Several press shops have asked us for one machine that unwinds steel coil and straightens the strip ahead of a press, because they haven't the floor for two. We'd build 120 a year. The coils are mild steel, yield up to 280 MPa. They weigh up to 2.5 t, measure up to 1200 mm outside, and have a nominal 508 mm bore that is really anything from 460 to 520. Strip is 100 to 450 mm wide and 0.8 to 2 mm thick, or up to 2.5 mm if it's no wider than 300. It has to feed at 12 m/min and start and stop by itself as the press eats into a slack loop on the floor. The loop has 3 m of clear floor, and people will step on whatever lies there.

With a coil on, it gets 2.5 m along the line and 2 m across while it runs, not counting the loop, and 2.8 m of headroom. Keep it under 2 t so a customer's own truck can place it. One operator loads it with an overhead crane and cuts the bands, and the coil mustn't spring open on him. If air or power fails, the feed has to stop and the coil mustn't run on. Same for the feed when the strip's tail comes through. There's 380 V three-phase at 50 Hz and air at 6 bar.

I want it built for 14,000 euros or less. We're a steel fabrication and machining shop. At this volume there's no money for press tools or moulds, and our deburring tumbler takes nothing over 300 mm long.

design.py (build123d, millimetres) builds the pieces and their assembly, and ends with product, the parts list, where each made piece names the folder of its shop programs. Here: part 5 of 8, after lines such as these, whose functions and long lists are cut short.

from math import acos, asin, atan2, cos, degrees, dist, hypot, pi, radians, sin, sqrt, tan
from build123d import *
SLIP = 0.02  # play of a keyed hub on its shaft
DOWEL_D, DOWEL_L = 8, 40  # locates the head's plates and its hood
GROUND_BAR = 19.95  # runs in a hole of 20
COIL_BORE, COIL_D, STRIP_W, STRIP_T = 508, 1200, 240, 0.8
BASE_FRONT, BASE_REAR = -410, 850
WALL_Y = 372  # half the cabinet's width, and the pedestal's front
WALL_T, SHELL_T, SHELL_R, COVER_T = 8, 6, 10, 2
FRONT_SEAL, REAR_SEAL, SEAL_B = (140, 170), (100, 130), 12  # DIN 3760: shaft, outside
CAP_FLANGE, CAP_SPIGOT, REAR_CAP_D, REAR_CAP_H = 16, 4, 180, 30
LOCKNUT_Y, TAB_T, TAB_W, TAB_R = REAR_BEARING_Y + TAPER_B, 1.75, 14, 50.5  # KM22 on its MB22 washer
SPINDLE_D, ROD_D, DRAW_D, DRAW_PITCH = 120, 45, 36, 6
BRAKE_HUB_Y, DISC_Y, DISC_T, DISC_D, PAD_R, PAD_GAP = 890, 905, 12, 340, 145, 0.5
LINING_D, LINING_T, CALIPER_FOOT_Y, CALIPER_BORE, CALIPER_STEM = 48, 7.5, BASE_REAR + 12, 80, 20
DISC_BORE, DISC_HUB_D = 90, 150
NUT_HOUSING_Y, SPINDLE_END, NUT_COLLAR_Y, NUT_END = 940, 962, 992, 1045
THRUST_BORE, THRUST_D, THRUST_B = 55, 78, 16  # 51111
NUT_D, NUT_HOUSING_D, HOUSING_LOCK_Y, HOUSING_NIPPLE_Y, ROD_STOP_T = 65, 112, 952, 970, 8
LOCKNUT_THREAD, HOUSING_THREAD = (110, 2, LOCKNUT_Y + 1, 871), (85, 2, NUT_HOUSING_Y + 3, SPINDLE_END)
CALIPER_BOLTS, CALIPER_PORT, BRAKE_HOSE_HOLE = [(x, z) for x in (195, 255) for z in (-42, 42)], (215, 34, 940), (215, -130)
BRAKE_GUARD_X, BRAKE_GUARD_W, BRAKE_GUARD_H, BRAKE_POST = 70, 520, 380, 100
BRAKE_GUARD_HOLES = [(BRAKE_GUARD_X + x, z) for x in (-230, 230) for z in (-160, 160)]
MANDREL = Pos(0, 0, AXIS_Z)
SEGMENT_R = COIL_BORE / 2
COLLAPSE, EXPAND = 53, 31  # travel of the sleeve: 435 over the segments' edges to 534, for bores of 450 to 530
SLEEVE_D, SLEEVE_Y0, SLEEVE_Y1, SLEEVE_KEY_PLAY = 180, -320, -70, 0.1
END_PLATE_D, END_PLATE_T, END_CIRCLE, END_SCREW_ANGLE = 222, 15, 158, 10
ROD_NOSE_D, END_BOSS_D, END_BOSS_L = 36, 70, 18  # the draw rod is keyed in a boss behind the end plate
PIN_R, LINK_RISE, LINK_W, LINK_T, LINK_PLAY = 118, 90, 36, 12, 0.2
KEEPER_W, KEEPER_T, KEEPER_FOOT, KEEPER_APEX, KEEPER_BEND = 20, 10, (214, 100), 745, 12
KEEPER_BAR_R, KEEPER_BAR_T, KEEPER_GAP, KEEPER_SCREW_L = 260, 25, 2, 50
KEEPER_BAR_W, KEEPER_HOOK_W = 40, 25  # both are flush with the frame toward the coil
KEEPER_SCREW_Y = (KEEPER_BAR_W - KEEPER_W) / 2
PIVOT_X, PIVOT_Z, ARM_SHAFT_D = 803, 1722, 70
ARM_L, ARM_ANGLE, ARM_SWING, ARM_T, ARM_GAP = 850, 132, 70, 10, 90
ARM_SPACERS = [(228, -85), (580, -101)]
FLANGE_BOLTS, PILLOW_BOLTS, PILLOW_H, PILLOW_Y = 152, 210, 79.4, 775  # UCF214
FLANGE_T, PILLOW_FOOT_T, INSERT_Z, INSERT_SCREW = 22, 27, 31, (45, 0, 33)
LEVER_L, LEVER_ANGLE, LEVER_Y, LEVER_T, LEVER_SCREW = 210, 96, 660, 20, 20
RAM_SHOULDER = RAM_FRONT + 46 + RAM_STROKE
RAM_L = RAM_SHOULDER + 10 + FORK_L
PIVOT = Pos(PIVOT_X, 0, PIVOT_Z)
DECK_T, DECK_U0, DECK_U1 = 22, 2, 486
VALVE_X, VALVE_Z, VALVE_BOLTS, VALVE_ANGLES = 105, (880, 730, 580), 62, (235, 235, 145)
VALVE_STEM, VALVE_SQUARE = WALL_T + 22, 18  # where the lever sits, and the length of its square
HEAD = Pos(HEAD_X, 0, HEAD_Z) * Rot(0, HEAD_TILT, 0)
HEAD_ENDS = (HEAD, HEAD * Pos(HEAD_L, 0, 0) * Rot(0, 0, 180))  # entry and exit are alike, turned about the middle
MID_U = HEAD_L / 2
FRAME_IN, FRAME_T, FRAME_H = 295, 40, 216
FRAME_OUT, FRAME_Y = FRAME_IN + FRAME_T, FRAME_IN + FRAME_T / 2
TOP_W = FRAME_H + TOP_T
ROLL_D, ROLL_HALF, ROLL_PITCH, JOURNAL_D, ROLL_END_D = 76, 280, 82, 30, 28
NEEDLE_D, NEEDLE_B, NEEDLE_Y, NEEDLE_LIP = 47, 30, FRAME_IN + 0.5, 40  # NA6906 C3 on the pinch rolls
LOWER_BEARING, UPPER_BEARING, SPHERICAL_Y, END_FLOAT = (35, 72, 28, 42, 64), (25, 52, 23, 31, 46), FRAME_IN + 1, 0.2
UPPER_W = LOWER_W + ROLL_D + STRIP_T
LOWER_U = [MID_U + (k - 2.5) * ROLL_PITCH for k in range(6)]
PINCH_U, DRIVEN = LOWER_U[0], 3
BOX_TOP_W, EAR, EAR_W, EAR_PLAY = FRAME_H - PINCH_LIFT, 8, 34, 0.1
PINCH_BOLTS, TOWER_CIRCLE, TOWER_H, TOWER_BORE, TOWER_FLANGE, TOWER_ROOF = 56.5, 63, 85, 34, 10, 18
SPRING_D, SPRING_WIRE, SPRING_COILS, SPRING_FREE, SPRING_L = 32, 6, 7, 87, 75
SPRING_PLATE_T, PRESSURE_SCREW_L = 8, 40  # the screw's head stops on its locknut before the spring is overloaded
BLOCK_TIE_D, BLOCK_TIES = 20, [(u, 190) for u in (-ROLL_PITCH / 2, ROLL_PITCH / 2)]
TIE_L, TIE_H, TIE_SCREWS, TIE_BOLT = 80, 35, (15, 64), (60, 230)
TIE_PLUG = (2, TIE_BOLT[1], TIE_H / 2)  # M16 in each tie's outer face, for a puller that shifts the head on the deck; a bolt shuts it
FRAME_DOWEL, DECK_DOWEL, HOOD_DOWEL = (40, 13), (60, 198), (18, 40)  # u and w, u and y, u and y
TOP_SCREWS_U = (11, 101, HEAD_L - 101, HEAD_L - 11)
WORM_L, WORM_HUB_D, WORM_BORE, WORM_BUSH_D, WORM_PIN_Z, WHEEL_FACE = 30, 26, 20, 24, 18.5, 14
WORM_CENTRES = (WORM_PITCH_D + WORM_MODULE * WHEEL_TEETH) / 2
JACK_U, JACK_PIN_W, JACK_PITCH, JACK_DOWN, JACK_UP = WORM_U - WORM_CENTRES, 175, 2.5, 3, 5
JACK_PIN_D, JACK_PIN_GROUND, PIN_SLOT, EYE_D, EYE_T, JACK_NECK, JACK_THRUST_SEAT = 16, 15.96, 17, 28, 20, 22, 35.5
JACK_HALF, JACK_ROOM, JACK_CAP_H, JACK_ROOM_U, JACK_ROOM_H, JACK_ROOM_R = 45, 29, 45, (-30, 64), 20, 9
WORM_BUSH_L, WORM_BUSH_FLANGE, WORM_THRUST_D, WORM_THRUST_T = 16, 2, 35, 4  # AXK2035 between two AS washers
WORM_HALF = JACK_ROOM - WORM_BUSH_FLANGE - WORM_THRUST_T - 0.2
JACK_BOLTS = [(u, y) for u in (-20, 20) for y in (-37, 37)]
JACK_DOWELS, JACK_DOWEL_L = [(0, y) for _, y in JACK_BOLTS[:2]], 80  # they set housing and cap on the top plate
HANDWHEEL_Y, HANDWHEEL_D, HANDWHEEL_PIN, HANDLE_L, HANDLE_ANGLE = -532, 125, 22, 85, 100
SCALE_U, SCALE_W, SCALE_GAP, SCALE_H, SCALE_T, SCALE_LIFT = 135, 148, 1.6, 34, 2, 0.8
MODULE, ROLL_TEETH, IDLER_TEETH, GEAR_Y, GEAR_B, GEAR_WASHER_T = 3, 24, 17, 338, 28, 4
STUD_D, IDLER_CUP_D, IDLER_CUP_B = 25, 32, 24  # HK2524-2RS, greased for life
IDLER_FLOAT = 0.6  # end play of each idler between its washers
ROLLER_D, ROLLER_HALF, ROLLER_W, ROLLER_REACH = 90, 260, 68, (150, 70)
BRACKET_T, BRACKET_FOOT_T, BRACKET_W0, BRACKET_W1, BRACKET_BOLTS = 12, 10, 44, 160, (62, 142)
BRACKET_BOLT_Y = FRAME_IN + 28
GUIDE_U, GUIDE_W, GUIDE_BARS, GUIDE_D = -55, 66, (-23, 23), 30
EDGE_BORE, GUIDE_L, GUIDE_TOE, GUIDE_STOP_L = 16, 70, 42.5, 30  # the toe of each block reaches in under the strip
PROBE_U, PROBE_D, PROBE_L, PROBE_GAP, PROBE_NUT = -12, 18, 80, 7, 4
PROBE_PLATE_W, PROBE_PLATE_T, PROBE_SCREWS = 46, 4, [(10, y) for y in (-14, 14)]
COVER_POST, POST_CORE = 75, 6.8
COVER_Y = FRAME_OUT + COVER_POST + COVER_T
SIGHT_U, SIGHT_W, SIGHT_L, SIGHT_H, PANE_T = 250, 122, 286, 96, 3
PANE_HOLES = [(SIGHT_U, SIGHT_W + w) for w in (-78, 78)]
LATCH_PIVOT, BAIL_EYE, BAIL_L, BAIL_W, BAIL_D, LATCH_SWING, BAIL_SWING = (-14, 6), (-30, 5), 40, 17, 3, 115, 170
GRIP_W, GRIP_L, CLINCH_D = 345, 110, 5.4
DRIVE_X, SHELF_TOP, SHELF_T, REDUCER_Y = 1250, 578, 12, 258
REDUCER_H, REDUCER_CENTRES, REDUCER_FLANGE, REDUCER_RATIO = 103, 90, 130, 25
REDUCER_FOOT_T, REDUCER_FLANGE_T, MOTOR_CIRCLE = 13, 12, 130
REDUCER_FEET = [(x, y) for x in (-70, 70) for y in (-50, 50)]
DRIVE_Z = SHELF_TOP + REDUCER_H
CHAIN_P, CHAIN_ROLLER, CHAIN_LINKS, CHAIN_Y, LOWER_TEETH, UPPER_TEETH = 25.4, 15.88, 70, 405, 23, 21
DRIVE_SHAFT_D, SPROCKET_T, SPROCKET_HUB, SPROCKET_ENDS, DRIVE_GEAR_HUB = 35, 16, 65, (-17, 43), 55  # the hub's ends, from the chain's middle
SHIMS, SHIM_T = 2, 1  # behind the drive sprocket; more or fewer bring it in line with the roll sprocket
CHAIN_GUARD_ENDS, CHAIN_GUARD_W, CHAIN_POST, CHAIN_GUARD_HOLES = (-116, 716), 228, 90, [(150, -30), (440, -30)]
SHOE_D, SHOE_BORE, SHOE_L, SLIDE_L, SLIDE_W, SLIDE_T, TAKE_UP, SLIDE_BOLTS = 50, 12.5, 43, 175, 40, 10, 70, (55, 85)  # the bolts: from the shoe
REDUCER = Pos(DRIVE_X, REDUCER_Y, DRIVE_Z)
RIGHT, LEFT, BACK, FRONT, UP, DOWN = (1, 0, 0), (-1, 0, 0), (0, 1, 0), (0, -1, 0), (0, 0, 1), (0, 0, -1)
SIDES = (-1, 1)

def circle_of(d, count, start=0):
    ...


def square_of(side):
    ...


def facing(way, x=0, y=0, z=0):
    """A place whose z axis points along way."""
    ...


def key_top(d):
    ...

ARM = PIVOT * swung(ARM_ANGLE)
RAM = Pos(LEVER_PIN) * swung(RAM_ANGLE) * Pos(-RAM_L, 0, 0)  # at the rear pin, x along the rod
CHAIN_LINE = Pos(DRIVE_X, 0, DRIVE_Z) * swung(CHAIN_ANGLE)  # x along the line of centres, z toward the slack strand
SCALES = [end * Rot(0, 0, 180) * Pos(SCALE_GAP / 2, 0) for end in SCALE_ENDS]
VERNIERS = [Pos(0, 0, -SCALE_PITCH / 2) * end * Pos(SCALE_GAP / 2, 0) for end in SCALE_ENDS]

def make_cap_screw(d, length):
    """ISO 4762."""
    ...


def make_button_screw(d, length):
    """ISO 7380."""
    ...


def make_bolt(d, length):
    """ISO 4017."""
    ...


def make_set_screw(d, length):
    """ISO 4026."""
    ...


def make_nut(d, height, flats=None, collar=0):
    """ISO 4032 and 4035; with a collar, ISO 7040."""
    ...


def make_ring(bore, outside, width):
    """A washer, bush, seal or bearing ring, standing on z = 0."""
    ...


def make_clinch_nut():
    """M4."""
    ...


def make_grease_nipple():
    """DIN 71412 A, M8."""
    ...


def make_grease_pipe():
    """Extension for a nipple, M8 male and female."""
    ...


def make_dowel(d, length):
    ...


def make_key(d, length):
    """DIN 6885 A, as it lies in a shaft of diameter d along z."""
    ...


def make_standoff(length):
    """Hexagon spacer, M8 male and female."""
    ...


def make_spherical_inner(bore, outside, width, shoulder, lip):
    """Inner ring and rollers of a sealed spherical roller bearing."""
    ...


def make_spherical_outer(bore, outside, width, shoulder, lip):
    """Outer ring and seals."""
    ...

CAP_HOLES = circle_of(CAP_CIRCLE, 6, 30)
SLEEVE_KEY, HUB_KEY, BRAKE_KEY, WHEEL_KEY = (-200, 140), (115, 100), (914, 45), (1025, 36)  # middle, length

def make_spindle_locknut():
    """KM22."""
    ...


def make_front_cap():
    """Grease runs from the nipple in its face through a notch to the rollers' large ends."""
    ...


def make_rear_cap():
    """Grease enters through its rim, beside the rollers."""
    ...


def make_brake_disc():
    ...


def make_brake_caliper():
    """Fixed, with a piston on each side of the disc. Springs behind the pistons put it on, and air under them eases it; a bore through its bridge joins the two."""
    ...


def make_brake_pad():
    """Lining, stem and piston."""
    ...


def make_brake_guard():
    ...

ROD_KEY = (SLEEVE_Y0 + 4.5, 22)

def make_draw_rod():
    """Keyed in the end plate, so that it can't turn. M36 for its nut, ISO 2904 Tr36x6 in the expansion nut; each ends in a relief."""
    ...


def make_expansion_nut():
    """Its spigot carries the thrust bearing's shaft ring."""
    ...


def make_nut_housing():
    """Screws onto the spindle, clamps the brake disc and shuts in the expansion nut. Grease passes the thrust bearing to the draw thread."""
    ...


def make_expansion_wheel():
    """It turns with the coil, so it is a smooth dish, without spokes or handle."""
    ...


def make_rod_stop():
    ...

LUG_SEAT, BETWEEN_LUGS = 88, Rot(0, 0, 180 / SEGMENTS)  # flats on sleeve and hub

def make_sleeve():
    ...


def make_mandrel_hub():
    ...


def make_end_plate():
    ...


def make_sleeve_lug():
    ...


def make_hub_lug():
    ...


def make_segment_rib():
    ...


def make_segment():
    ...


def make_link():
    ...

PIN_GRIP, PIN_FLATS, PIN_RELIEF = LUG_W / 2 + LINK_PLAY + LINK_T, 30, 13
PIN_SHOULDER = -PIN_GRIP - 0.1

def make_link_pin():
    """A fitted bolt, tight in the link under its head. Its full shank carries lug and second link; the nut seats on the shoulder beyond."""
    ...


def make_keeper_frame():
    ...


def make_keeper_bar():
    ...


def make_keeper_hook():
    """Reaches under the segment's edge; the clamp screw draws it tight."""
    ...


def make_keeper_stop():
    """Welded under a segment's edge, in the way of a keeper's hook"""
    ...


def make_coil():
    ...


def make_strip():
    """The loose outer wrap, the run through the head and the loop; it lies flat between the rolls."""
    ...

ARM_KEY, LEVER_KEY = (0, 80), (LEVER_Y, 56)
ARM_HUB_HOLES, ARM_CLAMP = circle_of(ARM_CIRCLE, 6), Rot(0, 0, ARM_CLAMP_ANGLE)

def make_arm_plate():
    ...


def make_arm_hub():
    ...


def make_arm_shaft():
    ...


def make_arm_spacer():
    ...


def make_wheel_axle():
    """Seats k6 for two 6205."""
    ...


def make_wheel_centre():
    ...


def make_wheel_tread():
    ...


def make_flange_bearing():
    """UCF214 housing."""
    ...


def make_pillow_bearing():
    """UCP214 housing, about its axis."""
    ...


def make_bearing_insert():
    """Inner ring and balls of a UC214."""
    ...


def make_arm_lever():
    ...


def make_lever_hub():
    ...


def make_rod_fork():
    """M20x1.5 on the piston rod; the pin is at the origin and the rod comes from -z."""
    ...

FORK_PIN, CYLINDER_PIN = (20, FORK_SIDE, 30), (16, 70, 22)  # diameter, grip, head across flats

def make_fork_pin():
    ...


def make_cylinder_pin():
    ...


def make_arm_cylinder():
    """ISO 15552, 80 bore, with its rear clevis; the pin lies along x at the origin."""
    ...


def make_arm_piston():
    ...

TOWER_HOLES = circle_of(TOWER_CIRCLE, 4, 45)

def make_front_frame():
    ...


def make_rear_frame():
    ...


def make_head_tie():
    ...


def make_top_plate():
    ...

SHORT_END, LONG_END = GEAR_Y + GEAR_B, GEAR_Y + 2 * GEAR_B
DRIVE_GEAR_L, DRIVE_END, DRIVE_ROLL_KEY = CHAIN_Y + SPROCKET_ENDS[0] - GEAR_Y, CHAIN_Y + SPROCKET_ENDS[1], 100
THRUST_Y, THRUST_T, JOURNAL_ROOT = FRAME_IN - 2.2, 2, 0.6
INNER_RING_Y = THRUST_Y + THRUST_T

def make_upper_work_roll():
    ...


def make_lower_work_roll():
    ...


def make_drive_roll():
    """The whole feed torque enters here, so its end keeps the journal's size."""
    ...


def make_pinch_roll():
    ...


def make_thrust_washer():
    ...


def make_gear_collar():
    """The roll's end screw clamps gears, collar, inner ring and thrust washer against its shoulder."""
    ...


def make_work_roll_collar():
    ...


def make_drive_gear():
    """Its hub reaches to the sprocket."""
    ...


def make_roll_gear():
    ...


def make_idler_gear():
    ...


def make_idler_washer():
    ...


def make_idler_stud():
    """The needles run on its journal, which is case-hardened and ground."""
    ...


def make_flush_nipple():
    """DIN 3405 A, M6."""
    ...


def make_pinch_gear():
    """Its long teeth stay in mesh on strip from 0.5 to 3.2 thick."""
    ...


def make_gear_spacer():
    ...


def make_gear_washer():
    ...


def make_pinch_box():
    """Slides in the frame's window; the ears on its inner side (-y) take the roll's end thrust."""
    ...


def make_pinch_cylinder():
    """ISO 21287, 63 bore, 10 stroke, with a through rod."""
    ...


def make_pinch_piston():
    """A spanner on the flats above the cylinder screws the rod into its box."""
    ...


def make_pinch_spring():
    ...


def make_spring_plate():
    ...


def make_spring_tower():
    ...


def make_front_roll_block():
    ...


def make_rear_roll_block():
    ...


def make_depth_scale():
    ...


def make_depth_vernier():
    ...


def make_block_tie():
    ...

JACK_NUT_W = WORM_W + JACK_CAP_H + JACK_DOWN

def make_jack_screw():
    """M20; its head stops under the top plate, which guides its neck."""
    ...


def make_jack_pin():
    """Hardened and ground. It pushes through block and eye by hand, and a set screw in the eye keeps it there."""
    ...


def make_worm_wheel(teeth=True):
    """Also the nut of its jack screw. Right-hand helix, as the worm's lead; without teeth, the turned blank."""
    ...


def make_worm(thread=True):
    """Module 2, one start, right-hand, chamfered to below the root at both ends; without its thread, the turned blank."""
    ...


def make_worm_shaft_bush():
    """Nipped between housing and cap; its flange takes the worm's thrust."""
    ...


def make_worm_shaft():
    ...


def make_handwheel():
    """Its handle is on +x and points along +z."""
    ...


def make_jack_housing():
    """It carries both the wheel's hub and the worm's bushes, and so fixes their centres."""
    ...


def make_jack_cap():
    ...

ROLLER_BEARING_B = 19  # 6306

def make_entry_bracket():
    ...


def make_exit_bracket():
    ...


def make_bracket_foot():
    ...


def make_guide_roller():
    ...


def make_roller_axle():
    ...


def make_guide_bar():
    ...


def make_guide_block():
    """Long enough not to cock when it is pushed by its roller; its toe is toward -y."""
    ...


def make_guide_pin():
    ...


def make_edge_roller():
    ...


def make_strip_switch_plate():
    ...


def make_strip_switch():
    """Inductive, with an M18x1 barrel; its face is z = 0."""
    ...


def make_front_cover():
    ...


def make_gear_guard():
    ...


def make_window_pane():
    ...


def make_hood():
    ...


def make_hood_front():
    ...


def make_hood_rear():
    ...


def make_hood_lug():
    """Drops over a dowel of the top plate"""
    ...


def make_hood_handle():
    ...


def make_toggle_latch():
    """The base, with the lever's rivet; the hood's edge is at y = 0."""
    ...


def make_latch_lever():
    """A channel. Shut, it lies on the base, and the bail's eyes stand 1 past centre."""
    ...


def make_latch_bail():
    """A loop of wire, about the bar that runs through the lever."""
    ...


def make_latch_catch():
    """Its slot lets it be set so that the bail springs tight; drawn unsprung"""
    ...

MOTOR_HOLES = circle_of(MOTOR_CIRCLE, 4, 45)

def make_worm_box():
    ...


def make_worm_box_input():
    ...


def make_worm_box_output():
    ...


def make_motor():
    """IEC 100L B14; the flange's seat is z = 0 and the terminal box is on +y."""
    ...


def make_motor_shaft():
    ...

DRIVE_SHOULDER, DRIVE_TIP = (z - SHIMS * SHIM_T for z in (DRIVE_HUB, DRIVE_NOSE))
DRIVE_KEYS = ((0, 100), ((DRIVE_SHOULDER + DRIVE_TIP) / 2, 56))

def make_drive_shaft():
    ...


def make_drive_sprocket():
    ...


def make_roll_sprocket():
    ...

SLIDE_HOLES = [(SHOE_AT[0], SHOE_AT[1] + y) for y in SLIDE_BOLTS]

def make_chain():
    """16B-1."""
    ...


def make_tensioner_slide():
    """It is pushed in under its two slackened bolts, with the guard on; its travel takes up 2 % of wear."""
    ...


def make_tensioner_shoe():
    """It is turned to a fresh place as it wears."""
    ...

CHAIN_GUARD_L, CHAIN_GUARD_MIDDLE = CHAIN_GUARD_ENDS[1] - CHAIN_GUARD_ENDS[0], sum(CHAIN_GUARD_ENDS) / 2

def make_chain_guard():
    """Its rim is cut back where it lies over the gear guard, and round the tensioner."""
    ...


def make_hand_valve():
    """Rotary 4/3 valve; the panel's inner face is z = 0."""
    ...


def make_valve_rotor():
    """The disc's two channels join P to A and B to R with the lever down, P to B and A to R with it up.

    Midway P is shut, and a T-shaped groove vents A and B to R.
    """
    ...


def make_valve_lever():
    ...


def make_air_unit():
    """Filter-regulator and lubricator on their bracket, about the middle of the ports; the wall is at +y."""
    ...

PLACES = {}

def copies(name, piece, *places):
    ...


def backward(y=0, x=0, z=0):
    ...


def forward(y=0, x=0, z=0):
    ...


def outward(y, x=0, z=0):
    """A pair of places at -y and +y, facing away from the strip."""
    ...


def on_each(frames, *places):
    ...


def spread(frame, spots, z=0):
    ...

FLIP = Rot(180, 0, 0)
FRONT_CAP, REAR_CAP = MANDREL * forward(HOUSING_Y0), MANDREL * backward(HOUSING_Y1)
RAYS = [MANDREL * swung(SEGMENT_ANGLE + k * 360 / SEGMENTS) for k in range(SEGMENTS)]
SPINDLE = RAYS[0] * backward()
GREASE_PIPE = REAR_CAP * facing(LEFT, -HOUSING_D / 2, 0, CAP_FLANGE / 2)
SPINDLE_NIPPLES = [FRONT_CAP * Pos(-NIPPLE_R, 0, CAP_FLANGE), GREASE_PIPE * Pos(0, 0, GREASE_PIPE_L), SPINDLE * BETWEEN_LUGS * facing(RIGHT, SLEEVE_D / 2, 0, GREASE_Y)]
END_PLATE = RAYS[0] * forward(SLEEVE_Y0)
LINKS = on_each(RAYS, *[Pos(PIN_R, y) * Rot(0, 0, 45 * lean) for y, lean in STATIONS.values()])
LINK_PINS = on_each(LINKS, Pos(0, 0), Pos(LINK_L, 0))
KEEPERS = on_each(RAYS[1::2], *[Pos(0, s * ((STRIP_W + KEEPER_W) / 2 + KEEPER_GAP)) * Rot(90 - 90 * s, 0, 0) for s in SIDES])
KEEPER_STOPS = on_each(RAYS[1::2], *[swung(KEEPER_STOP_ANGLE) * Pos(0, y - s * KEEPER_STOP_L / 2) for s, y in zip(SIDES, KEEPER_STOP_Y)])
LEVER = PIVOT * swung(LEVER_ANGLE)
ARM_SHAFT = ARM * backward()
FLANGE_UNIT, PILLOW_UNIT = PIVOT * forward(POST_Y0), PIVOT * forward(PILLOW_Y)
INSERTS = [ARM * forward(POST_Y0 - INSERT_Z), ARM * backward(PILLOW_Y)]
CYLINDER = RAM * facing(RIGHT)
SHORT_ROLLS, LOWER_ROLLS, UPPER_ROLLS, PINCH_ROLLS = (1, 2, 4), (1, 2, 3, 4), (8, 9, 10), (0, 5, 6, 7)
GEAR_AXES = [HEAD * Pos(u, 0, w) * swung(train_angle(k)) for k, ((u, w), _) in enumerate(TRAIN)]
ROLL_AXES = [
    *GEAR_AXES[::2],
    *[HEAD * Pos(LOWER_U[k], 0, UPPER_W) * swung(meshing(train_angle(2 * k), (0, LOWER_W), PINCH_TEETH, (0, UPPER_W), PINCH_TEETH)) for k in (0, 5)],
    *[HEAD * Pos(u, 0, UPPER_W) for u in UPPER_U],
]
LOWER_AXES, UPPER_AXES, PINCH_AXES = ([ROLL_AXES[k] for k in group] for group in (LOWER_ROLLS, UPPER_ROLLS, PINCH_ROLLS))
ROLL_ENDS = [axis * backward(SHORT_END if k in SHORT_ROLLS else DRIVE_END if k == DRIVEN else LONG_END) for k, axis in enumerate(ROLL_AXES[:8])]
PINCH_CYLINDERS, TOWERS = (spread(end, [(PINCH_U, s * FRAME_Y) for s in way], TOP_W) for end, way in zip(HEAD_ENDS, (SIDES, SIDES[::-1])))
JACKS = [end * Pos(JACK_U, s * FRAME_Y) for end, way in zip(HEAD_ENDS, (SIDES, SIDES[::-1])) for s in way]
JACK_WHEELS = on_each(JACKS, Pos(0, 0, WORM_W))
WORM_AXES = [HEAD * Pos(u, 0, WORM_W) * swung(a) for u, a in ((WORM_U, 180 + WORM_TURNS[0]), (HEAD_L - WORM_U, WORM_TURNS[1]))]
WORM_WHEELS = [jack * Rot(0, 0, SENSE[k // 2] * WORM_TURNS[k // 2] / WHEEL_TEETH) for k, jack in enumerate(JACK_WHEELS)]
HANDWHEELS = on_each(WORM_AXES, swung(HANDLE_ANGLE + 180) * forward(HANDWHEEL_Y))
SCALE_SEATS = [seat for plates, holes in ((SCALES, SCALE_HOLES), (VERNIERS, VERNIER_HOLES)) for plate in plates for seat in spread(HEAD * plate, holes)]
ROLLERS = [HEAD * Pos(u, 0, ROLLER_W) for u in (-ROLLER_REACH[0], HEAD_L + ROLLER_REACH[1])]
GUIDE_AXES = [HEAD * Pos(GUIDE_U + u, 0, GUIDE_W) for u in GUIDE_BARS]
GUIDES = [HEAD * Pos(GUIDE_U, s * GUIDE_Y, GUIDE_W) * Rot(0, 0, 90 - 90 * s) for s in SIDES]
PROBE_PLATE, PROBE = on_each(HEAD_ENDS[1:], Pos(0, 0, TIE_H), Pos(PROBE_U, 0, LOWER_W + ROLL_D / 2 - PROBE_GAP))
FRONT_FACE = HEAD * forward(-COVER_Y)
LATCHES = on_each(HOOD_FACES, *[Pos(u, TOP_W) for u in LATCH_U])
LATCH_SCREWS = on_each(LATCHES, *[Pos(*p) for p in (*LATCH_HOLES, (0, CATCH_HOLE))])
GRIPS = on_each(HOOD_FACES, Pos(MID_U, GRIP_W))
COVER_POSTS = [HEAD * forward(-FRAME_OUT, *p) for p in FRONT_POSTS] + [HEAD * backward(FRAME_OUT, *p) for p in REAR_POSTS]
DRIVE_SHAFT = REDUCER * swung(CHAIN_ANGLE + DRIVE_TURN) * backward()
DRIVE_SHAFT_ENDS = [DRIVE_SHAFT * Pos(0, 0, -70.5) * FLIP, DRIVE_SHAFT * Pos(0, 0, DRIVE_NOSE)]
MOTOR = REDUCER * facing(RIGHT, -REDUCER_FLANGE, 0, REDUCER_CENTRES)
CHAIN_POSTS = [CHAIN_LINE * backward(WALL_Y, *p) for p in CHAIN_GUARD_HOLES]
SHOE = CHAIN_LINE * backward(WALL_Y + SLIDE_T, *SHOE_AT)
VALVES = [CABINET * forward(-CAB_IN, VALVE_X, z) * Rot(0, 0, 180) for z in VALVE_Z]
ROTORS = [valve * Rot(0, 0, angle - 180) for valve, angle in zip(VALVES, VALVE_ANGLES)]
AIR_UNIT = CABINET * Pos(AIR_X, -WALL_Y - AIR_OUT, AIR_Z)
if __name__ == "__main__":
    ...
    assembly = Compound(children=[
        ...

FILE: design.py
        *copies("Spindle locknut", make_spindle_locknut(), SPINDLE * Pos(0, 0, LOCKNUT_Y + TAB_T)),  # Spindle locknut
        *copies("Front cap", make_front_cap(), FRONT_CAP),  # Front cap
        *copies("Rear cap", make_rear_cap(), REAR_CAP),  # Rear cap
        *copies("Front shaft seal", make_ring(*FRONT_SEAL, SEAL_B), FRONT_CAP * Pos(0, 0, CAP_FLANGE - SEAL_B)),  # Front shaft seal
        *copies("Rear shaft seal", make_ring(*REAR_SEAL, SEAL_B), REAR_CAP * Pos(0, 0, REAR_CAP_H - SEAL_B)),  # Rear shaft seal
        *copies("Bearing cap screw", make_cap_screw(8, 30), *[p for cap in (FRONT_CAP, REAR_CAP) for p in spread(cap, CAP_HOLES, CAP_FLANGE)]),  # Bearing cap screw
        *copies("Grease pipe", make_grease_pipe(), GREASE_PIPE),  # Grease pipe
        *copies("Brake disc", make_brake_disc(), SPINDLE),  # Brake disc
        *copies("Brake key", make_key(DISC_BORE, BRAKE_KEY[1]), SPINDLE * Pos(0, 0, BRAKE_KEY[0])),  # Brake key
        *copies("Brake caliper", make_brake_caliper(), MANDREL * backward()),  # Brake caliper
        *copies("Brake pad", make_brake_pad(), *on_each([MANDREL * Pos(PAD_R, DISC_Y + DISC_T / 2)], *outward(DISC_T / 2 + PAD_GAP))[::-1]),  # Brake pad
        *copies("Caliper screw", make_cap_screw(8, 20), *spread(MANDREL * backward(CALIPER_FOOT_Y), CALIPER_BOLTS)),  # Caliper screw
        *copies("Brake guard", make_brake_guard(), MANDREL * forward(BASE_REAR + BRAKE_POST + COVER_T, BRAKE_GUARD_X)),  # Brake guard
        *copies("Brake guard standoff", make_standoff(BRAKE_POST), *spread(MANDREL * backward(BASE_REAR), BRAKE_GUARD_HOLES)),  # Brake guard standoff
        *copies("Brake guard screw", make_button_screw(8, 12), *spread(MANDREL * backward(BASE_REAR), BRAKE_GUARD_HOLES, BRAKE_POST + COVER_T)),  # Brake guard screw
        *copies("Draw rod", make_draw_rod(), SPINDLE),  # Draw rod
        *copies("Draw rod key", make_key(ROD_NOSE_D, ROD_KEY[1]), SPINDLE * Pos(0, 0, ROD_KEY[0])),  # Draw rod key
        *copies("Draw rod nut", make_nut(36, 31), END_PLATE * Pos(0, 0, END_PLATE_T) * Rot(0, 0, 20)),  # Draw rod nut
        *copies("Draw thrust race", make_ring(THRUST_BORE + 2, THRUST_D, THRUST_B / 2), SPINDLE * Pos(0, 0, SPINDLE_END)),  # Draw thrust race
        *copies("Draw thrust ring", make_ring(THRUST_BORE, THRUST_D, THRUST_B / 2), SPINDLE * Pos(0, 0, SPINDLE_END + THRUST_B / 2)),  # Draw thrust ring
        *copies("Expansion nut", make_expansion_nut(), SPINDLE),  # Expansion nut
        *copies("Nut housing", make_nut_housing(), SPINDLE),  # Nut housing
        *copies("Housing set screw", make_set_screw(8, 12), SPINDLE * backward(HOUSING_THREAD[0] / 2 + 12, z=HOUSING_LOCK_Y)),  # Housing set screw
        *copies("Housing nipple", make_flush_nipple(), SPINDLE * forward(-NUT_HOUSING_D / 2, z=HOUSING_NIPPLE_Y)),  # Housing nipple
        *copies("Expansion wheel", make_expansion_wheel(), SPINDLE),  # Expansion wheel
        *copies("Expansion wheel key", make_key(NUT_D, WHEEL_KEY[1]), SPINDLE * Pos(0, 0, WHEEL_KEY[0])),  # Expansion wheel key
        *copies("Expansion wheel screw", make_set_screw(8, 12), SPINDLE * facing(RIGHT, key_top(NUT_D) + 12, 0, WHEEL_KEY[0])),  # Expansion wheel screw
        *copies("Rod stop", make_rod_stop(), SPINDLE * Pos(0, 0, NUT_END + COLLAPSE)),  # Rod stop
        *copies("Rod stop screw", make_cap_screw(12, 30), SPINDLE * Pos(0, 0, NUT_END + COLLAPSE + ROD_STOP_T)),  # Rod stop screw

        *copies("Sleeve", make_sleeve(), SPINDLE),  # Sleeve
        *copies("Sleeve lug", make_sleeve_lug(), *RAYS),  # Sleeve lug
        *copies("Sleeve key", make_key(SPINDLE_D, SLEEVE_KEY[1]), SPINDLE * Pos(0, 0, SLEEVE_KEY[0])),  # Sleeve key
        *copies("Mandrel hub", make_mandrel_hub(), SPINDLE),  # Mandrel hub
        *copies("Hub lug", make_hub_lug(), *RAYS),  # Hub lug
        *copies("Hub key", make_key(SPINDLE_D, HUB_KEY[1]), SPINDLE * Pos(0, 0, HUB_KEY[0])),  # Hub key
        *copies("Hub set screw", make_set_screw(12, 30), SPINDLE * BETWEEN_LUGS * facing(RIGHT, SLEEVE_D / 2, 0, HUB_KEY[0])),  # Hub set screw
        *copies("End plate", make_end_plate(), END_PLATE),  # End plate
        *copies("End plate screw", make_cap_screw(10, 30), *spread(END_PLATE, circle_of(END_CIRCLE, 6, END_SCREW_ANGLE), END_PLATE_T)),  # End plate screw
        *copies("Segment", make_segment(), *RAYS),  # Segment
        *copies("Segment rib", make_segment_rib(), *RAYS),  # Segment rib
        *copies("Keeper stop", make_keeper_stop(), *KEEPER_STOPS),  # Keeper stop
        *copies("Link", make_link(), *on_each(LINKS, *[Pos(0, 0, s * (LINK_T / 2 - PIN_GRIP)) for s in SIDES])),  # Link
        *copies("Link pin", make_link_pin(), *LINK_PINS),  # Link pin
        *copies("Link nut", make_nut(16, 14.8), *on_each(LINK_PINS, facing(DOWN, z=PIN_SHOULDER))),  # Link nut
        *copies("Keeper frame", make_keeper_frame(), *KEEPERS),  # Keeper frame
        *copies("Keeper bar", make_keeper_bar(), *KEEPERS),  # Keeper bar
        *copies("Keeper hook", make_keeper_hook(), *on_each(on_each(KEEPERS, Pos(0, (KEEPER_HOOK_W - KEEPER_W) / 2)), Pos(0, 0), FLIP)),  # Keeper hook
        *copies("Keeper screw", make_cap_screw(10, KEEPER_SCREW_L), *on_each(KEEPERS, facing(RIGHT, SEGMENT_R + KEEPER_SCREW_L, KEEPER_SCREW_Y))),  # Keeper screw
        *copies("Coil", make_coil(), MANDREL * backward(-STRIP_W / 2)),  # Coil
        *copies("Strip", make_strip(), MANDREL),  # Strip

        *copies("Arm plate", make_arm_plate(), *[ARM * forward(s * (ARM_GAP + ARM_T) / 2) for s in SIDES]),  # Arm plate
        *copies("Arm hub", make_arm_hub(), ARM * forward()),  # Arm hub
        *copies("Arm hub screw", make_cap_screw(10, 25), *[ARM * p for x, z in ARM_HUB_HOLES for p in outward(ARM_GAP / 2 + ARM_T, x, z)]),  # Arm hub screw
        *copies("Arm spacer", make_arm_spacer(), *[ARM * forward(0, *p) for p in ARM_SPACERS]),  # Arm spacer
        *copies("Wheel axle", make_wheel_axle(), ARM * forward(0, ARM_L)),  # Wheel axle
        *copies("Arm bolt", make_bolt(12, 30), *[ARM * p for x, z in (*ARM_SPACERS, (ARM_L, 0)) for p in outward(ARM_GAP / 2 + ARM_T, x, z)]),  # Arm bolt
        *copies("Wheel centre", make_wheel_centre(), ARM * forward(0, ARM_L)),  # Wheel centre
        *copies("Wheel tread", make_wheel_tread(), ARM * forward(0, ARM_L)),  # Wheel tread
        *copies("Wheel bearing inner", make_ring(25, 33.6, 15), *on_each([ARM], *outward(25, ARM_L))),  # Wheel bearing inner
        *copies("Wheel bearing outer", make_ring(33.7, 52, 15), *on_each([ARM], *outward(25, ARM_L))),  # Wheel bearing outer
        *copies("Arm shaft", make_arm_shaft(), ARM_SHAFT),  # Arm shaft
        *copies("Arm key", make_key(ARM_SHAFT_D, ARM_KEY[1]), ARM_SHAFT * Pos(0, 0, ARM_KEY[0])),  # Arm key
        *copies("Lever key", make_key(ARM_SHAFT_D, LEVER_KEY[1]), ARM_SHAFT * Pos(0, 0, LEVER_KEY[0])),  # Lever key
        *copies("Arm set screw", make_set_screw(10, 12), *[ARM * facing(RIGHT, key_top(ARM_SHAFT_D) + 12, y) for y in (0, LEVER_Y + LEVER_SCREW)]),  # Arm set screw
        *copies("Arm clamp bolt", make_bolt(10, 35), ARM * forward() * ARM_CLAMP * facing(RIGHT, ARM_SHAFT_D / 2 + 35)),  # Arm clamp bolt
        *copies("Flange bearing", make_flange_bearing(), FLANGE_UNIT),  # Flange bearing
        *copies("Flange bearing insert", make_bearing_insert(), INSERTS[0]),  # Flange bearing insert
        *copies("Flange bearing screw", make_cap_screw(16, 40), *spread(FLANGE_UNIT, square_of(FLANGE_BOLTS), FLANGE_T)),  # Flange bearing screw
        *copies("Pillow bearing", make_pillow_bearing(), PILLOW_UNIT),  # Pillow bearing
        *copies("Pillow bearing insert", make_bearing_insert(), INSERTS[1]),  # Pillow bearing insert
        *copies("Pillow bearing washer", make_ring(21, 37, 3), *[PIVOT * Pos(s * PILLOW_BOLTS / 2, PILLOW_Y, PILLOW_FOOT_T - PILLOW_H) for s in SIDES]),  # Pillow bearing washer
        *copies("Pillow bearing bolt", make_bolt(20, 50), *on_each(PLACES["Pillow bearing washer"], Pos(0, 0, 3))),  # Pillow bearing bolt
        *copies("Insert set screw", make_set_screw(10, 10), *on_each(INSERTS, facing(RIGHT, *INSERT_SCREW))),  # Insert set screw
        *copies("Arm lever", make_arm_lever(), LEVER * backward(LEVER_Y)),  # Arm lever
        *copies("Lever hub", make_lever_hub(), ARM * backward(LEVER_Y)),  # Lever hub
        *copies("Rod fork", make_rod_fork(), CYLINDER * Pos(0, 0, RAM_L)),  # Rod fork
        *copies("Fork pin", make_fork_pin(), RAM * forward(0, RAM_L)),  # Fork pin
        *copies("Cylinder pin", make_cylinder_pin(), RAM * forward()),  # Cylinder pin
        *copies("Clevis washer", make_ring(13, 24, 2.5), RAM * backward(FORK_PIN[1] / 2, RAM_L), RAM * backward(CYLINDER_PIN[1] / 2)),  # Clevis washer
        *copies("Clevis nut", make_nut(12, 10.8, collar=3.6), *on_each(PLACES["Clevis washer"], Pos(0, 0, 2.5))),  # Clevis nut
        *copies("Arm cylinder", make_arm_cylinder(), CYLINDER),  # Arm cylinder
        *copies("Arm piston", make_arm_piston(), CYLINDER),  # Arm piston
        *copies("Fork locknut", make_nut(20, 10), CYLINDER * Pos(0, 0, RAM_SHOULDER)),  # Fork locknut

        *copies("Front frame", make_front_frame(), HEAD * Pos(0, -FRAME_Y)),  # Front frame
        *copies("Rear frame", make_rear_frame(), HEAD * Pos(0, FRAME_Y)),  # Rear frame
        *copies("Head tie", make_head_tie(), *HEAD_ENDS),  # Head tie
        *copies("Head tie screw", make_cap_screw(12, 45), *on_each(HEAD_ENDS, *[p for u in TIE_SCREWS for p in outward(FRAME_OUT - 13, u, TIE_H / 2)])),  # Head tie screw
        *copies("Head tie bolt", make_bolt(16, 30), *on_each(HEAD_ENDS, facing(LEFT, *TIE_PLUG))),  # Head tie bolt
        *copies("Frame dowel", make_dowel(DOWEL_D, DOWEL_L), *on_each(HEAD_ENDS, *outward(FRAME_IN - DOWEL_L / 2, *FRAME_DOWEL))),  # Frame dowel
        *copies("Deck dowel", make_dowel(DOWEL_D, DOWEL_L), *on_each(HEAD_ENDS, facing(DOWN, *DECK_DOWEL, DOWEL_L / 2))),  # Deck dowel
        *copies("Deck screw", make_cap_screw(16, 50), *on_each(HEAD_ENDS, *[facing(DOWN, TIE_BOLT[0], s * TIE_BOLT[1], -DECK_T) for s in SIDES])),  # Deck screw
        *copies("Top plate", make_top_plate(), HEAD * Pos(MID_U, 0, FRAME_H)),  # Top plate
        *copies("Top plate screw", make_cap_screw(10, 35), *spread(HEAD, [(u, s * FRAME_Y) for u in TOP_SCREWS_U for s in SIDES], TOP_W - 11)),  # Top plate screw
        *copies("Pinch roll", make_pinch_roll(), *on_each(PINCH_AXES, backward())),  # Pinch roll
        *copies("Drive roll", make_drive_roll(), ROLL_AXES[DRIVEN] * backward()),  # Drive roll
        *copies("Lower work roll", make_lower_work_roll(), *[ROLL_AXES[k] * backward() for k in SHORT_ROLLS]),  # Lower work roll
        *copies("Upper work roll", make_upper_work_roll(), *on_each(UPPER_AXES, backward())),  # Upper work roll
        *copies("Lower bearing inner", make_spherical_inner(*LOWER_BEARING), *on_each(LOWER_AXES, *outward(SPHERICAL_Y))),  # Lower bearing inner
        *copies("Lower bearing outer", make_spherical_outer(*LOWER_BEARING), *PLACES["Lower bearing inner"]),  # Lower bearing outer
        *copies("Upper bearing inner", make_spherical_inner(*UPPER_BEARING), *on_each(UPPER_AXES, *outward(SPHERICAL_Y))),  # Upper bearing inner
        *copies("Upper bearing outer", make_spherical_outer(*UPPER_BEARING), *PLACES["Upper bearing inner"]),  # Upper bearing outer
        *copies("Roll bearing inner", make_ring(JOURNAL_D, 35, NEEDLE_B), *on_each(PINCH_AXES, *outward(INNER_RING_Y))),  # Roll bearing inner
        *copies("Roll bearing outer", make_ring(35.05, NEEDLE_D, NEEDLE_B), *on_each(PINCH_AXES, *outward(NEEDLE_Y))),  # Roll bearing outer
        *copies("Thrust washer", make_thrust_washer(), *on_each(PINCH_AXES, *outward(THRUST_Y))),  # Thrust washer
        *copies("Gear collar", make_gear_collar(), *on_each(PINCH_AXES, backward())),  # Gear collar
        *copies("Work roll collar", make_work_roll_collar(), *on_each(LOWER_AXES, backward())),  # Work roll collar
        *copies("Short key", make_key(ROLL_END_D, GEAR_B - 6), *[ROLL_AXES[k] * backward(GEAR_Y + GEAR_B / 2) for k in SHORT_ROLLS]),  # Short key
        *copies("Long key", make_key(ROLL_END_D, 2 * GEAR_B - 6), *on_each(PINCH_AXES, backward(SHORT_END))),  # Long key
        *copies("Drive roll key", make_key(DRIVE_SHAFT_D, DRIVE_ROLL_KEY), ROLL_AXES[DRIVEN] * backward((GEAR_Y + DRIVE_END) / 2)),  # Drive roll key
        *copies("Roll gear", make_roll_gear(), *[ROLL_AXES[k] * backward(GEAR_Y) for k in range(len(LOWER_U)) if k != DRIVEN]),  # Roll gear
        *copies("Drive gear", make_drive_gear(), ROLL_AXES[DRIVEN] * backward(GEAR_Y)),  # Drive gear
        *copies("Gear spacer", make_gear_spacer(), *on_each(ROLL_AXES[6:8], backward(GEAR_Y))),  # Gear spacer
        *copies("Pinch gear", make_pinch_gear(), *on_each(PINCH_AXES, backward(SHORT_END))),  # Pinch gear
        *copies("Roll sprocket", make_roll_sprocket(), ROLL_AXES[DRIVEN] * backward(CHAIN_Y)),  # Roll sprocket
        *copies("Gear washer", make_gear_washer(), *ROLL_ENDS, *DRIVE_SHAFT_ENDS),  # Gear washer
        *copies("Gear screw", make_bolt(10, 25), *on_each(ROLL_ENDS + DRIVE_SHAFT_ENDS, Pos(0, 0, GEAR_WASHER_T))),  # Gear screw
        *copies("Idler gear", make_idler_gear(), *on_each(GEAR_AXES[1::2], backward(GEAR_Y))),  # Idler gear
        *copies("Idler bearing", make_ring(STUD_D + SLIP, IDLER_CUP_D, IDLER_CUP_B), *on_each(PLACES["Idler gear"], Pos(0, 0, (GEAR_B - IDLER_CUP_B) / 2))),  # Idler bearing
        *copies("Idler washer", make_idler_washer(), *on_each(GEAR_AXES[1::2], backward(FRAME_OUT), backward(SHORT_END + IDLER_FLOAT))),  # Idler washer
        *copies("Idler stud", make_idler_stud(), *on_each(GEAR_AXES[1::2], backward(FRAME_OUT))),  # Idler stud
        *copies("Pinch box", make_pinch_box(), *[HEAD * Pos(u, s * FRAME_Y, UPPER_W) * Rot(0, 0, 90 - 90 * s) for u in LOWER_U[::5] for s in SIDES]),  # Pinch box
        *copies("Pinch cylinder", make_pinch_cylinder(), *PINCH_CYLINDERS),  # Pinch cylinder
        *copies("Pinch piston", make_pinch_piston(), *PINCH_CYLINDERS),  # Pinch piston
        *copies("Pinch cylinder screw", make_cap_screw(6, 70), *[p for seat in PINCH_CYLINDERS for p in spread(seat, square_of(PINCH_BOLTS), 59)]),  # Pinch cylinder screw
        *copies("Pinch spring", make_pinch_spring(), *on_each(TOWERS, Pos(0, 0, BOX_TOP_W - TOP_W))),  # Pinch spring
        *copies("Spring plate", make_spring_plate(), *on_each(TOWERS, Pos(0, 0, BOX_TOP_W - TOP_W + SPRING_L))),  # Spring plate
        *copies("Spring tower", make_spring_tower(), *TOWERS),  # Spring tower
        *copies("Tower screw", make_cap_screw(6, 20), *[p for seat in TOWERS for p in spread(seat, TOWER_HOLES, TOWER_FLANGE)]),  # Tower screw
        *copies("Pressure screw", make_bolt(16, PRESSURE_SCREW_L), *on_each(PLACES["Spring plate"], Pos(0, 0, SPRING_PLATE_T + PRESSURE_SCREW_L))),  # Pressure screw
        *copies("Pressure locknut", make_nut(16, 8), *on_each(TOWERS, Pos(0, 0, TOWER_H))),  # Pressure locknut
        *copies("Front roll block", make_front_roll_block(), HEAD * Pos(MID_U, -FRAME_Y)),  # Front roll block
        *copies("Rear roll block", make_rear_roll_block(), HEAD * Pos(MID_U, FRAME_Y)),  # Rear roll block
        *copies("Block tie", make_block_tie(), *[HEAD * backward(0, MID_U + u, w) for u, w in BLOCK_TIES]),  # Block tie
        *copies("Block tie screw", make_cap_screw(10, 45), *[HEAD * p for u, w in BLOCK_TIES for p in outward(FRAME_OUT - 11, MID_U + u, w)]),  # Block tie screw
        *copies("Depth scale", make_depth_scale(), *[HEAD * plate * Pos(0, 0, SCALE_LIFT) for plate in SCALES]),  # Depth scale
        *copies("Depth vernier", make_depth_vernier(), *[HEAD * plate * Pos(0, 0, SCALE_LIFT) for plate in VERNIERS]),  # Depth vernier
        *copies("Scale washer", make_ring(4.3, 9, SCALE_LIFT), *SCALE_SEATS),  # Scale washer
        *copies("Scale screw", make_button_screw(4, 8), *on_each(SCALE_SEATS, Pos(0, 0, SCALE_LIFT + SCALE_T))),  # Scale screw
        *copies("Jack screw", make_jack_screw(), *on_each(JACKS, Pos(0, 0, JACK_PIN_W))),  # Jack screw
        *copies("Jack pin", make_jack_pin(), *on_each(JACKS, backward(z=JACK_PIN_W))),  # Jack pin
        *copies("Jack set screw", make_set_screw(6, 6), *on_each(JACKS, facing(LEFT, -JACK_PIN_GROUND / 2 - 6, 0, JACK_PIN_W))),  # Jack set screw
        *copies("Jack stop nut", make_nut(20, 18, collar=6), *on_each(JACKS, Pos(0, 0, JACK_NUT_W))),  # Jack stop nut
        *copies("Worm wheel", make_worm_wheel(), *WORM_WHEELS),  # Worm wheel
        *copies("Jack thrust ring", make_ring(20.1, 35, 5), *on_each(JACK_WHEELS, Pos(0, 0, 20))),  # Jack thrust ring
        *copies("Jack thrust race", make_ring(21, 35, 5), *on_each(JACK_WHEELS, Pos(0, 0, 25))),  # Jack thrust race
        *copies("Jack housing", make_jack_housing(), *JACK_WHEELS),  # Jack housing
        *copies("Jack dowel", make_dowel(DOWEL_D, JACK_DOWEL_L), *[p for jack in JACKS for p in spread(jack, JACK_DOWELS, FRAME_H)]),  # Jack dowel
        *copies("Jack cap", make_jack_cap(), *JACK_WHEELS),  # Jack cap
        *copies("Jack cap screw", make_cap_screw(8, 100), *[p for jack in JACK_WHEELS for p in spread(jack, JACK_BOLTS, JACK_CAP_H)]),  # Jack cap screw
        *copies("Grease nipple", make_grease_nipple(), *on_each(JACK_WHEELS, Pos(WORM_CENTRES, 0, JACK_CAP_H)), *SPINDLE_NIPPLES),  # Grease nipple
        *copies("Worm shaft", make_worm_shaft(), *on_each(WORM_AXES, backward())),  # Worm shaft
        *copies("Worm", make_worm(), *on_each(WORM_AXES, backward(-FRAME_Y), backward(FRAME_Y))),  # Worm
        *copies("Worm pin", make_dowel(5, WORM_HUB_D), *on_each(PLACES["Worm"], facing(RIGHT, -WORM_HUB_D / 2, 0, WORM_PIN_Z))),  # Worm pin
        *copies("Worm thrust bearing", make_ring(WORM_BORE, WORM_THRUST_D, WORM_THRUST_T), *on_each(JACK_WHEELS, *outward(WORM_HALF, WORM_CENTRES))),  # Worm thrust bearing
        *copies("Worm shaft bush", make_worm_shaft_bush(), *on_each(JACK_WHEELS, *outward(JACK_ROOM, WORM_CENTRES))),  # Worm shaft bush
        *copies("Handwheel", make_handwheel(), *HANDWHEELS),  # Handwheel
        *copies("Handwheel pin", make_dowel(5, 32), *on_each(HANDWHEELS, facing(RIGHT, -16, 0, -HANDWHEEL_PIN))),  # Handwheel pin

        *copies("Entry bracket", make_entry_bracket(), *[HEAD_ENDS[0] * forward(s * (FRAME_IN + BRACKET_T / 2)) for s in SIDES]),  # Entry bracket
        *copies("Exit bracket", make_exit_bracket(), *[HEAD_ENDS[1] * forward(s * (FRAME_IN + BRACKET_T / 2)) for s in SIDES]),  # Exit bracket
        *copies("Bracket foot", make_bracket_foot(), *on_each(HEAD_ENDS, *[facing(LEFT, 0, s * FRAME_Y, (BRACKET_W0 + BRACKET_W1) / 2) * Rot(0, 0, 90 - 90 * s) for s in SIDES])),  # Bracket foot
        *copies("Bracket screw", make_cap_screw(8, 20), *on_each(HEAD_ENDS, *[facing(LEFT, -BRACKET_FOOT_T, s * BRACKET_BOLT_Y, w) for s in SIDES for w in BRACKET_BOLTS])),  # Bracket screw
        *copies("Guide roller", make_guide_roller(), *on_each(ROLLERS, backward())),  # Guide roller
        *copies("Roller axle", make_roller_axle(), *on_each(ROLLERS, backward())),  # Roller axle
        *copies("Roller bearing inner", make_ring(30, 43.4, ROLLER_BEARING_B), *on_each(ROLLERS, *outward(ROLLER_HALF - ROLLER_BEARING_B))),  # Roller bearing inner
        *copies("Roller bearing outer", make_ring(43.5, 72, ROLLER_BEARING_B), *on_each(ROLLERS, *outward(ROLLER_HALF - ROLLER_BEARING_B))),  # Roller bearing outer

        *copies("Axle bolt", make_bolt(12, 30), *on_each(ROLLERS, *outward(FRAME_IN + BRACKET_T))),  # Axle bolt
        *copies("Guide bar", make_guide_bar(), *on_each(GUIDE_AXES, backward())),  # Guide bar
        *copies("Guide bar screw", make_cap_screw(8, 30), *on_each(GUIDE_AXES, *outward(FRAME_IN + BRACKET_T))),  # Guide bar screw
        *copies("Guide stop pin", make_dowel(5, GUIDE_STOP_L), GUIDE_AXES[1] * facing(RIGHT, -GUIDE_STOP_L / 2)),  # Guide stop pin
        *copies("Guide block", make_guide_block(), *GUIDES),  # Guide block
        *copies("Guide pin", make_guide_pin(), *on_each(GUIDES, Pos(0, 0, 20))),  # Guide pin
        *copies("Edge roller", make_edge_roller(), *on_each(GUIDES, Pos(0, 0, 20.1))),  # Edge roller
        *copies("Guide clamp screw", make_cap_screw(8, 16), *on_each(GUIDES, Pos(GUIDE_BARS[0], 0, GROUND_BAR / 2 + 16))),  # Guide clamp screw
        *copies("Strip switch plate", make_strip_switch_plate(), PROBE_PLATE),  # Strip switch plate
        *copies("Strip switch screw", make_cap_screw(6, 16), *spread(PROBE_PLATE, PROBE_SCREWS, PROBE_PLATE_T)),  # Strip switch screw
        *copies("Strip switch", make_strip_switch(), PROBE),  # Strip switch
        *copies("Strip switch nut", make_nut(PROBE_D, PROBE_NUT, 24), *[PROBE_PLATE * Pos(PROBE_U, 0, z) * Rot(0, 0, 30) for z in (-PROBE_NUT, PROBE_PLATE_T)]),  # Strip switch nut

        *copies("Front cover", make_front_cover(), HEAD_ENDS[1] * forward(COVER_Y, MID_U, TOP_W / 2)),  # Front cover
        *copies("Gear guard", make_gear_guard(), HEAD * forward(COVER_Y, MID_U, TOP_W / 2)),  # Gear guard
        *copies("Cover standoff", make_standoff(COVER_POST), *COVER_POSTS),  # Cover standoff
        *copies("Head cover screw", make_button_screw(8, 12), *on_each(COVER_POSTS, Pos(0, 0, COVER_POST + COVER_T))),  # Head cover screw
        *copies("Window pane", make_window_pane(), FRONT_FACE * Pos(SIGHT_U, SIGHT_W, -COVER_T - PANE_T)),  # Window pane
        *copies("Pane screw", make_button_screw(8, 20), *spread(FRONT_FACE, PANE_HOLES)),  # Pane screw
        *copies("Pane washer", make_ring(8.4, 16, 1.6), *on_each(spread(FRONT_FACE, PANE_HOLES, -COVER_T - PANE_T), FLIP)),  # Pane washer
        *copies("Pane nut", make_nut(8, 6.8, collar=2.4), *on_each(PLACES["Pane washer"], Pos(0, 0, 1.6))),  # Pane nut
        *copies("Hood", make_hood(), HEAD),  # Hood
        *copies("Hood front", make_hood_front(), HEAD * forward(COVER_T - COVER_Y)),  # Hood front
        *copies("Hood rear", make_hood_rear(), HEAD * forward(COVER_Y)),  # Hood rear
        *copies("Hood lug", make_hood_lug(), *on_each(HEAD_ENDS, Pos(0, 0, TOP_W))),  # Hood lug
        *copies("Hood dowel", make_dowel(DOWEL_D, DOWEL_L), *on_each(HEAD_ENDS, Pos(*HOOD_DOWEL, FRAME_H))),  # Hood dowel
        *copies("Hood handle", make_hood_handle(), *GRIPS),  # Hood handle
        *copies("Hood handle screw", make_cap_screw(6, 12), *on_each(GRIPS, *[facing(DOWN, s * GRIP_L / 2, 0, -COVER_T) for s in SIDES])),  # Hood handle screw
        *copies("Toggle latch", make_toggle_latch(), *LATCHES),  # Toggle latch
        *copies("Latch lever", make_latch_lever(), *LATCHES),  # Latch lever
        *copies("Latch bail", make_latch_bail(), *on_each(LATCHES, Pos(0, *BAIL_EYE))),  # Latch bail
        *copies("Latch catch", make_latch_catch(), *LATCHES),  # Latch catch
        *copies("Latch screw", make_cap_screw(4, 10), *on_each(LATCH_SCREWS, Pos(0, 0, 2))),  # Latch screw
        *copies("Latch nut", make_clinch_nut(), *on_each(LATCH_SCREWS, facing(DOWN, z=-COVER_T))),  # Latch nut

        *copies("Worm box", make_worm_box(), REDUCER * forward()),  # Worm box
        *copies("Worm box input", make_worm_box_input(), MOTOR),  # Worm box input
        *copies("Worm box output", make_worm_box_output(), DRIVE_SHAFT),  # Worm box output
        *copies("Worm box bolt", make_bolt(12, 45), *[REDUCER * facing(DOWN, x, y, SHELF_TOP - SHELF_T - DRIVE_Z) for x, y in REDUCER_FEET]),  # Worm box bolt
        *copies("Worm box nut", make_nut(12, 10.8, collar=3.6), *spread(REDUCER, REDUCER_FEET, REDUCER_FOOT_T - REDUCER_H)),  # Worm box nut
        *copies("Motor", make_motor(), MOTOR),  # Motor
        *copies("Motor shaft", make_motor_shaft(), MOTOR),  # Motor shaft
        *copies("Motor bolt", make_bolt(8, 25), *spread(MOTOR, MOTOR_HOLES, REDUCER_FLANGE_T)),  # Motor bolt
        *copies("Drive shaft", make_drive_shaft(), DRIVE_SHAFT),  # Drive shaft
        *copies("Drive shaft key", make_key(DRIVE_SHAFT_D, DRIVE_KEYS[0][1]), DRIVE_SHAFT),  # Drive shaft key
        *copies("Sprocket key", make_key(DRIVE_SHAFT_D, DRIVE_KEYS[1][1]), DRIVE_SHAFT * Pos(0, 0, DRIVE_KEYS[1][0])),  # Sprocket key
        *copies("Sprocket shim", make_ring(DRIVE_SHAFT_D + 0.1, 45, SHIM_T), *[DRIVE_SHAFT * Pos(0, 0, DRIVE_SHOULDER + k * SHIM_T) for k in range(SHIMS)]),  # Sprocket shim
        *copies("Drive sprocket", make_drive_sprocket(), DRIVE_SHAFT * Pos(0, 0, CHAIN_Y - REDUCER_Y) * FLIP),  # Drive sprocket
        *copies("Chain", make_chain(), CHAIN_LINE * forward(CHAIN_Y)),  # Chain
        *copies("Tensioner slide", make_tensioner_slide(), SHOE * FLIP),  # Tensioner slide
        *copies("Tensioner washer", make_ring(8.4, 16, 1.6), *[CHAIN_LINE * backward(WALL_Y + SLIDE_T, *p) for p in SLIDE_HOLES]),  # Tensioner washer
        *copies("Tensioner bolt", make_bolt(8, 20), *on_each(PLACES["Tensioner washer"], Pos(0, 0, 1.6))),  # Tensioner bolt
        *copies("Tensioner shoe", make_tensioner_shoe(), SHOE),  # Tensioner shoe
        *copies("Shoe washer", make_ring(13, 24, 2.5), SHOE * Pos(0, 0, SHOE_L)),  # Shoe washer
        *copies("Shoe bolt", make_bolt(12, 55), SHOE * Pos(0, 0, SHOE_L + 2.5)),  # Shoe bolt
        *copies("Chain guard", make_chain_guard(), CHAIN_LINE * forward(WALL_Y + CHAIN_POST + COVER_T, CHAIN_GUARD_MIDDLE)),  # Chain guard
        *copies("Chain guard standoff", make_standoff(CHAIN_POST), *CHAIN_POSTS),  # Chain guard standoff
        *copies("Chain guard screw", make_button_screw(8, 12), *on_each(CHAIN_POSTS, Pos(0, 0, CHAIN_POST + COVER_T))),  # Chain guard screw

        *copies("Hand valve", make_hand_valve(), *VALVES),  # Hand valve
        *copies("Valve rotor", make_valve_rotor(), *ROTORS),  # Valve rotor
        *copies("Valve lever", make_valve_lever(), *on_each(ROTORS, Pos(0, 0, VALVE_STEM))),  # Valve lever
        *copies("Valve lever screw", make_cap_screw(4, 12), *on_each(ROTORS, Pos(0, 0, VALVE_STEM + VALVE_SQUARE + 4))),  # Valve lever screw
        *copies("Valve screw", make_button_screw(5, 16), *[p for valve in VALVES for p in spread(valve, square_of(VALVE_BOLTS), WALL_T)]),  # Valve screw
        *copies("Air unit", make_air_unit(), AIR_UNIT),  # Air unit
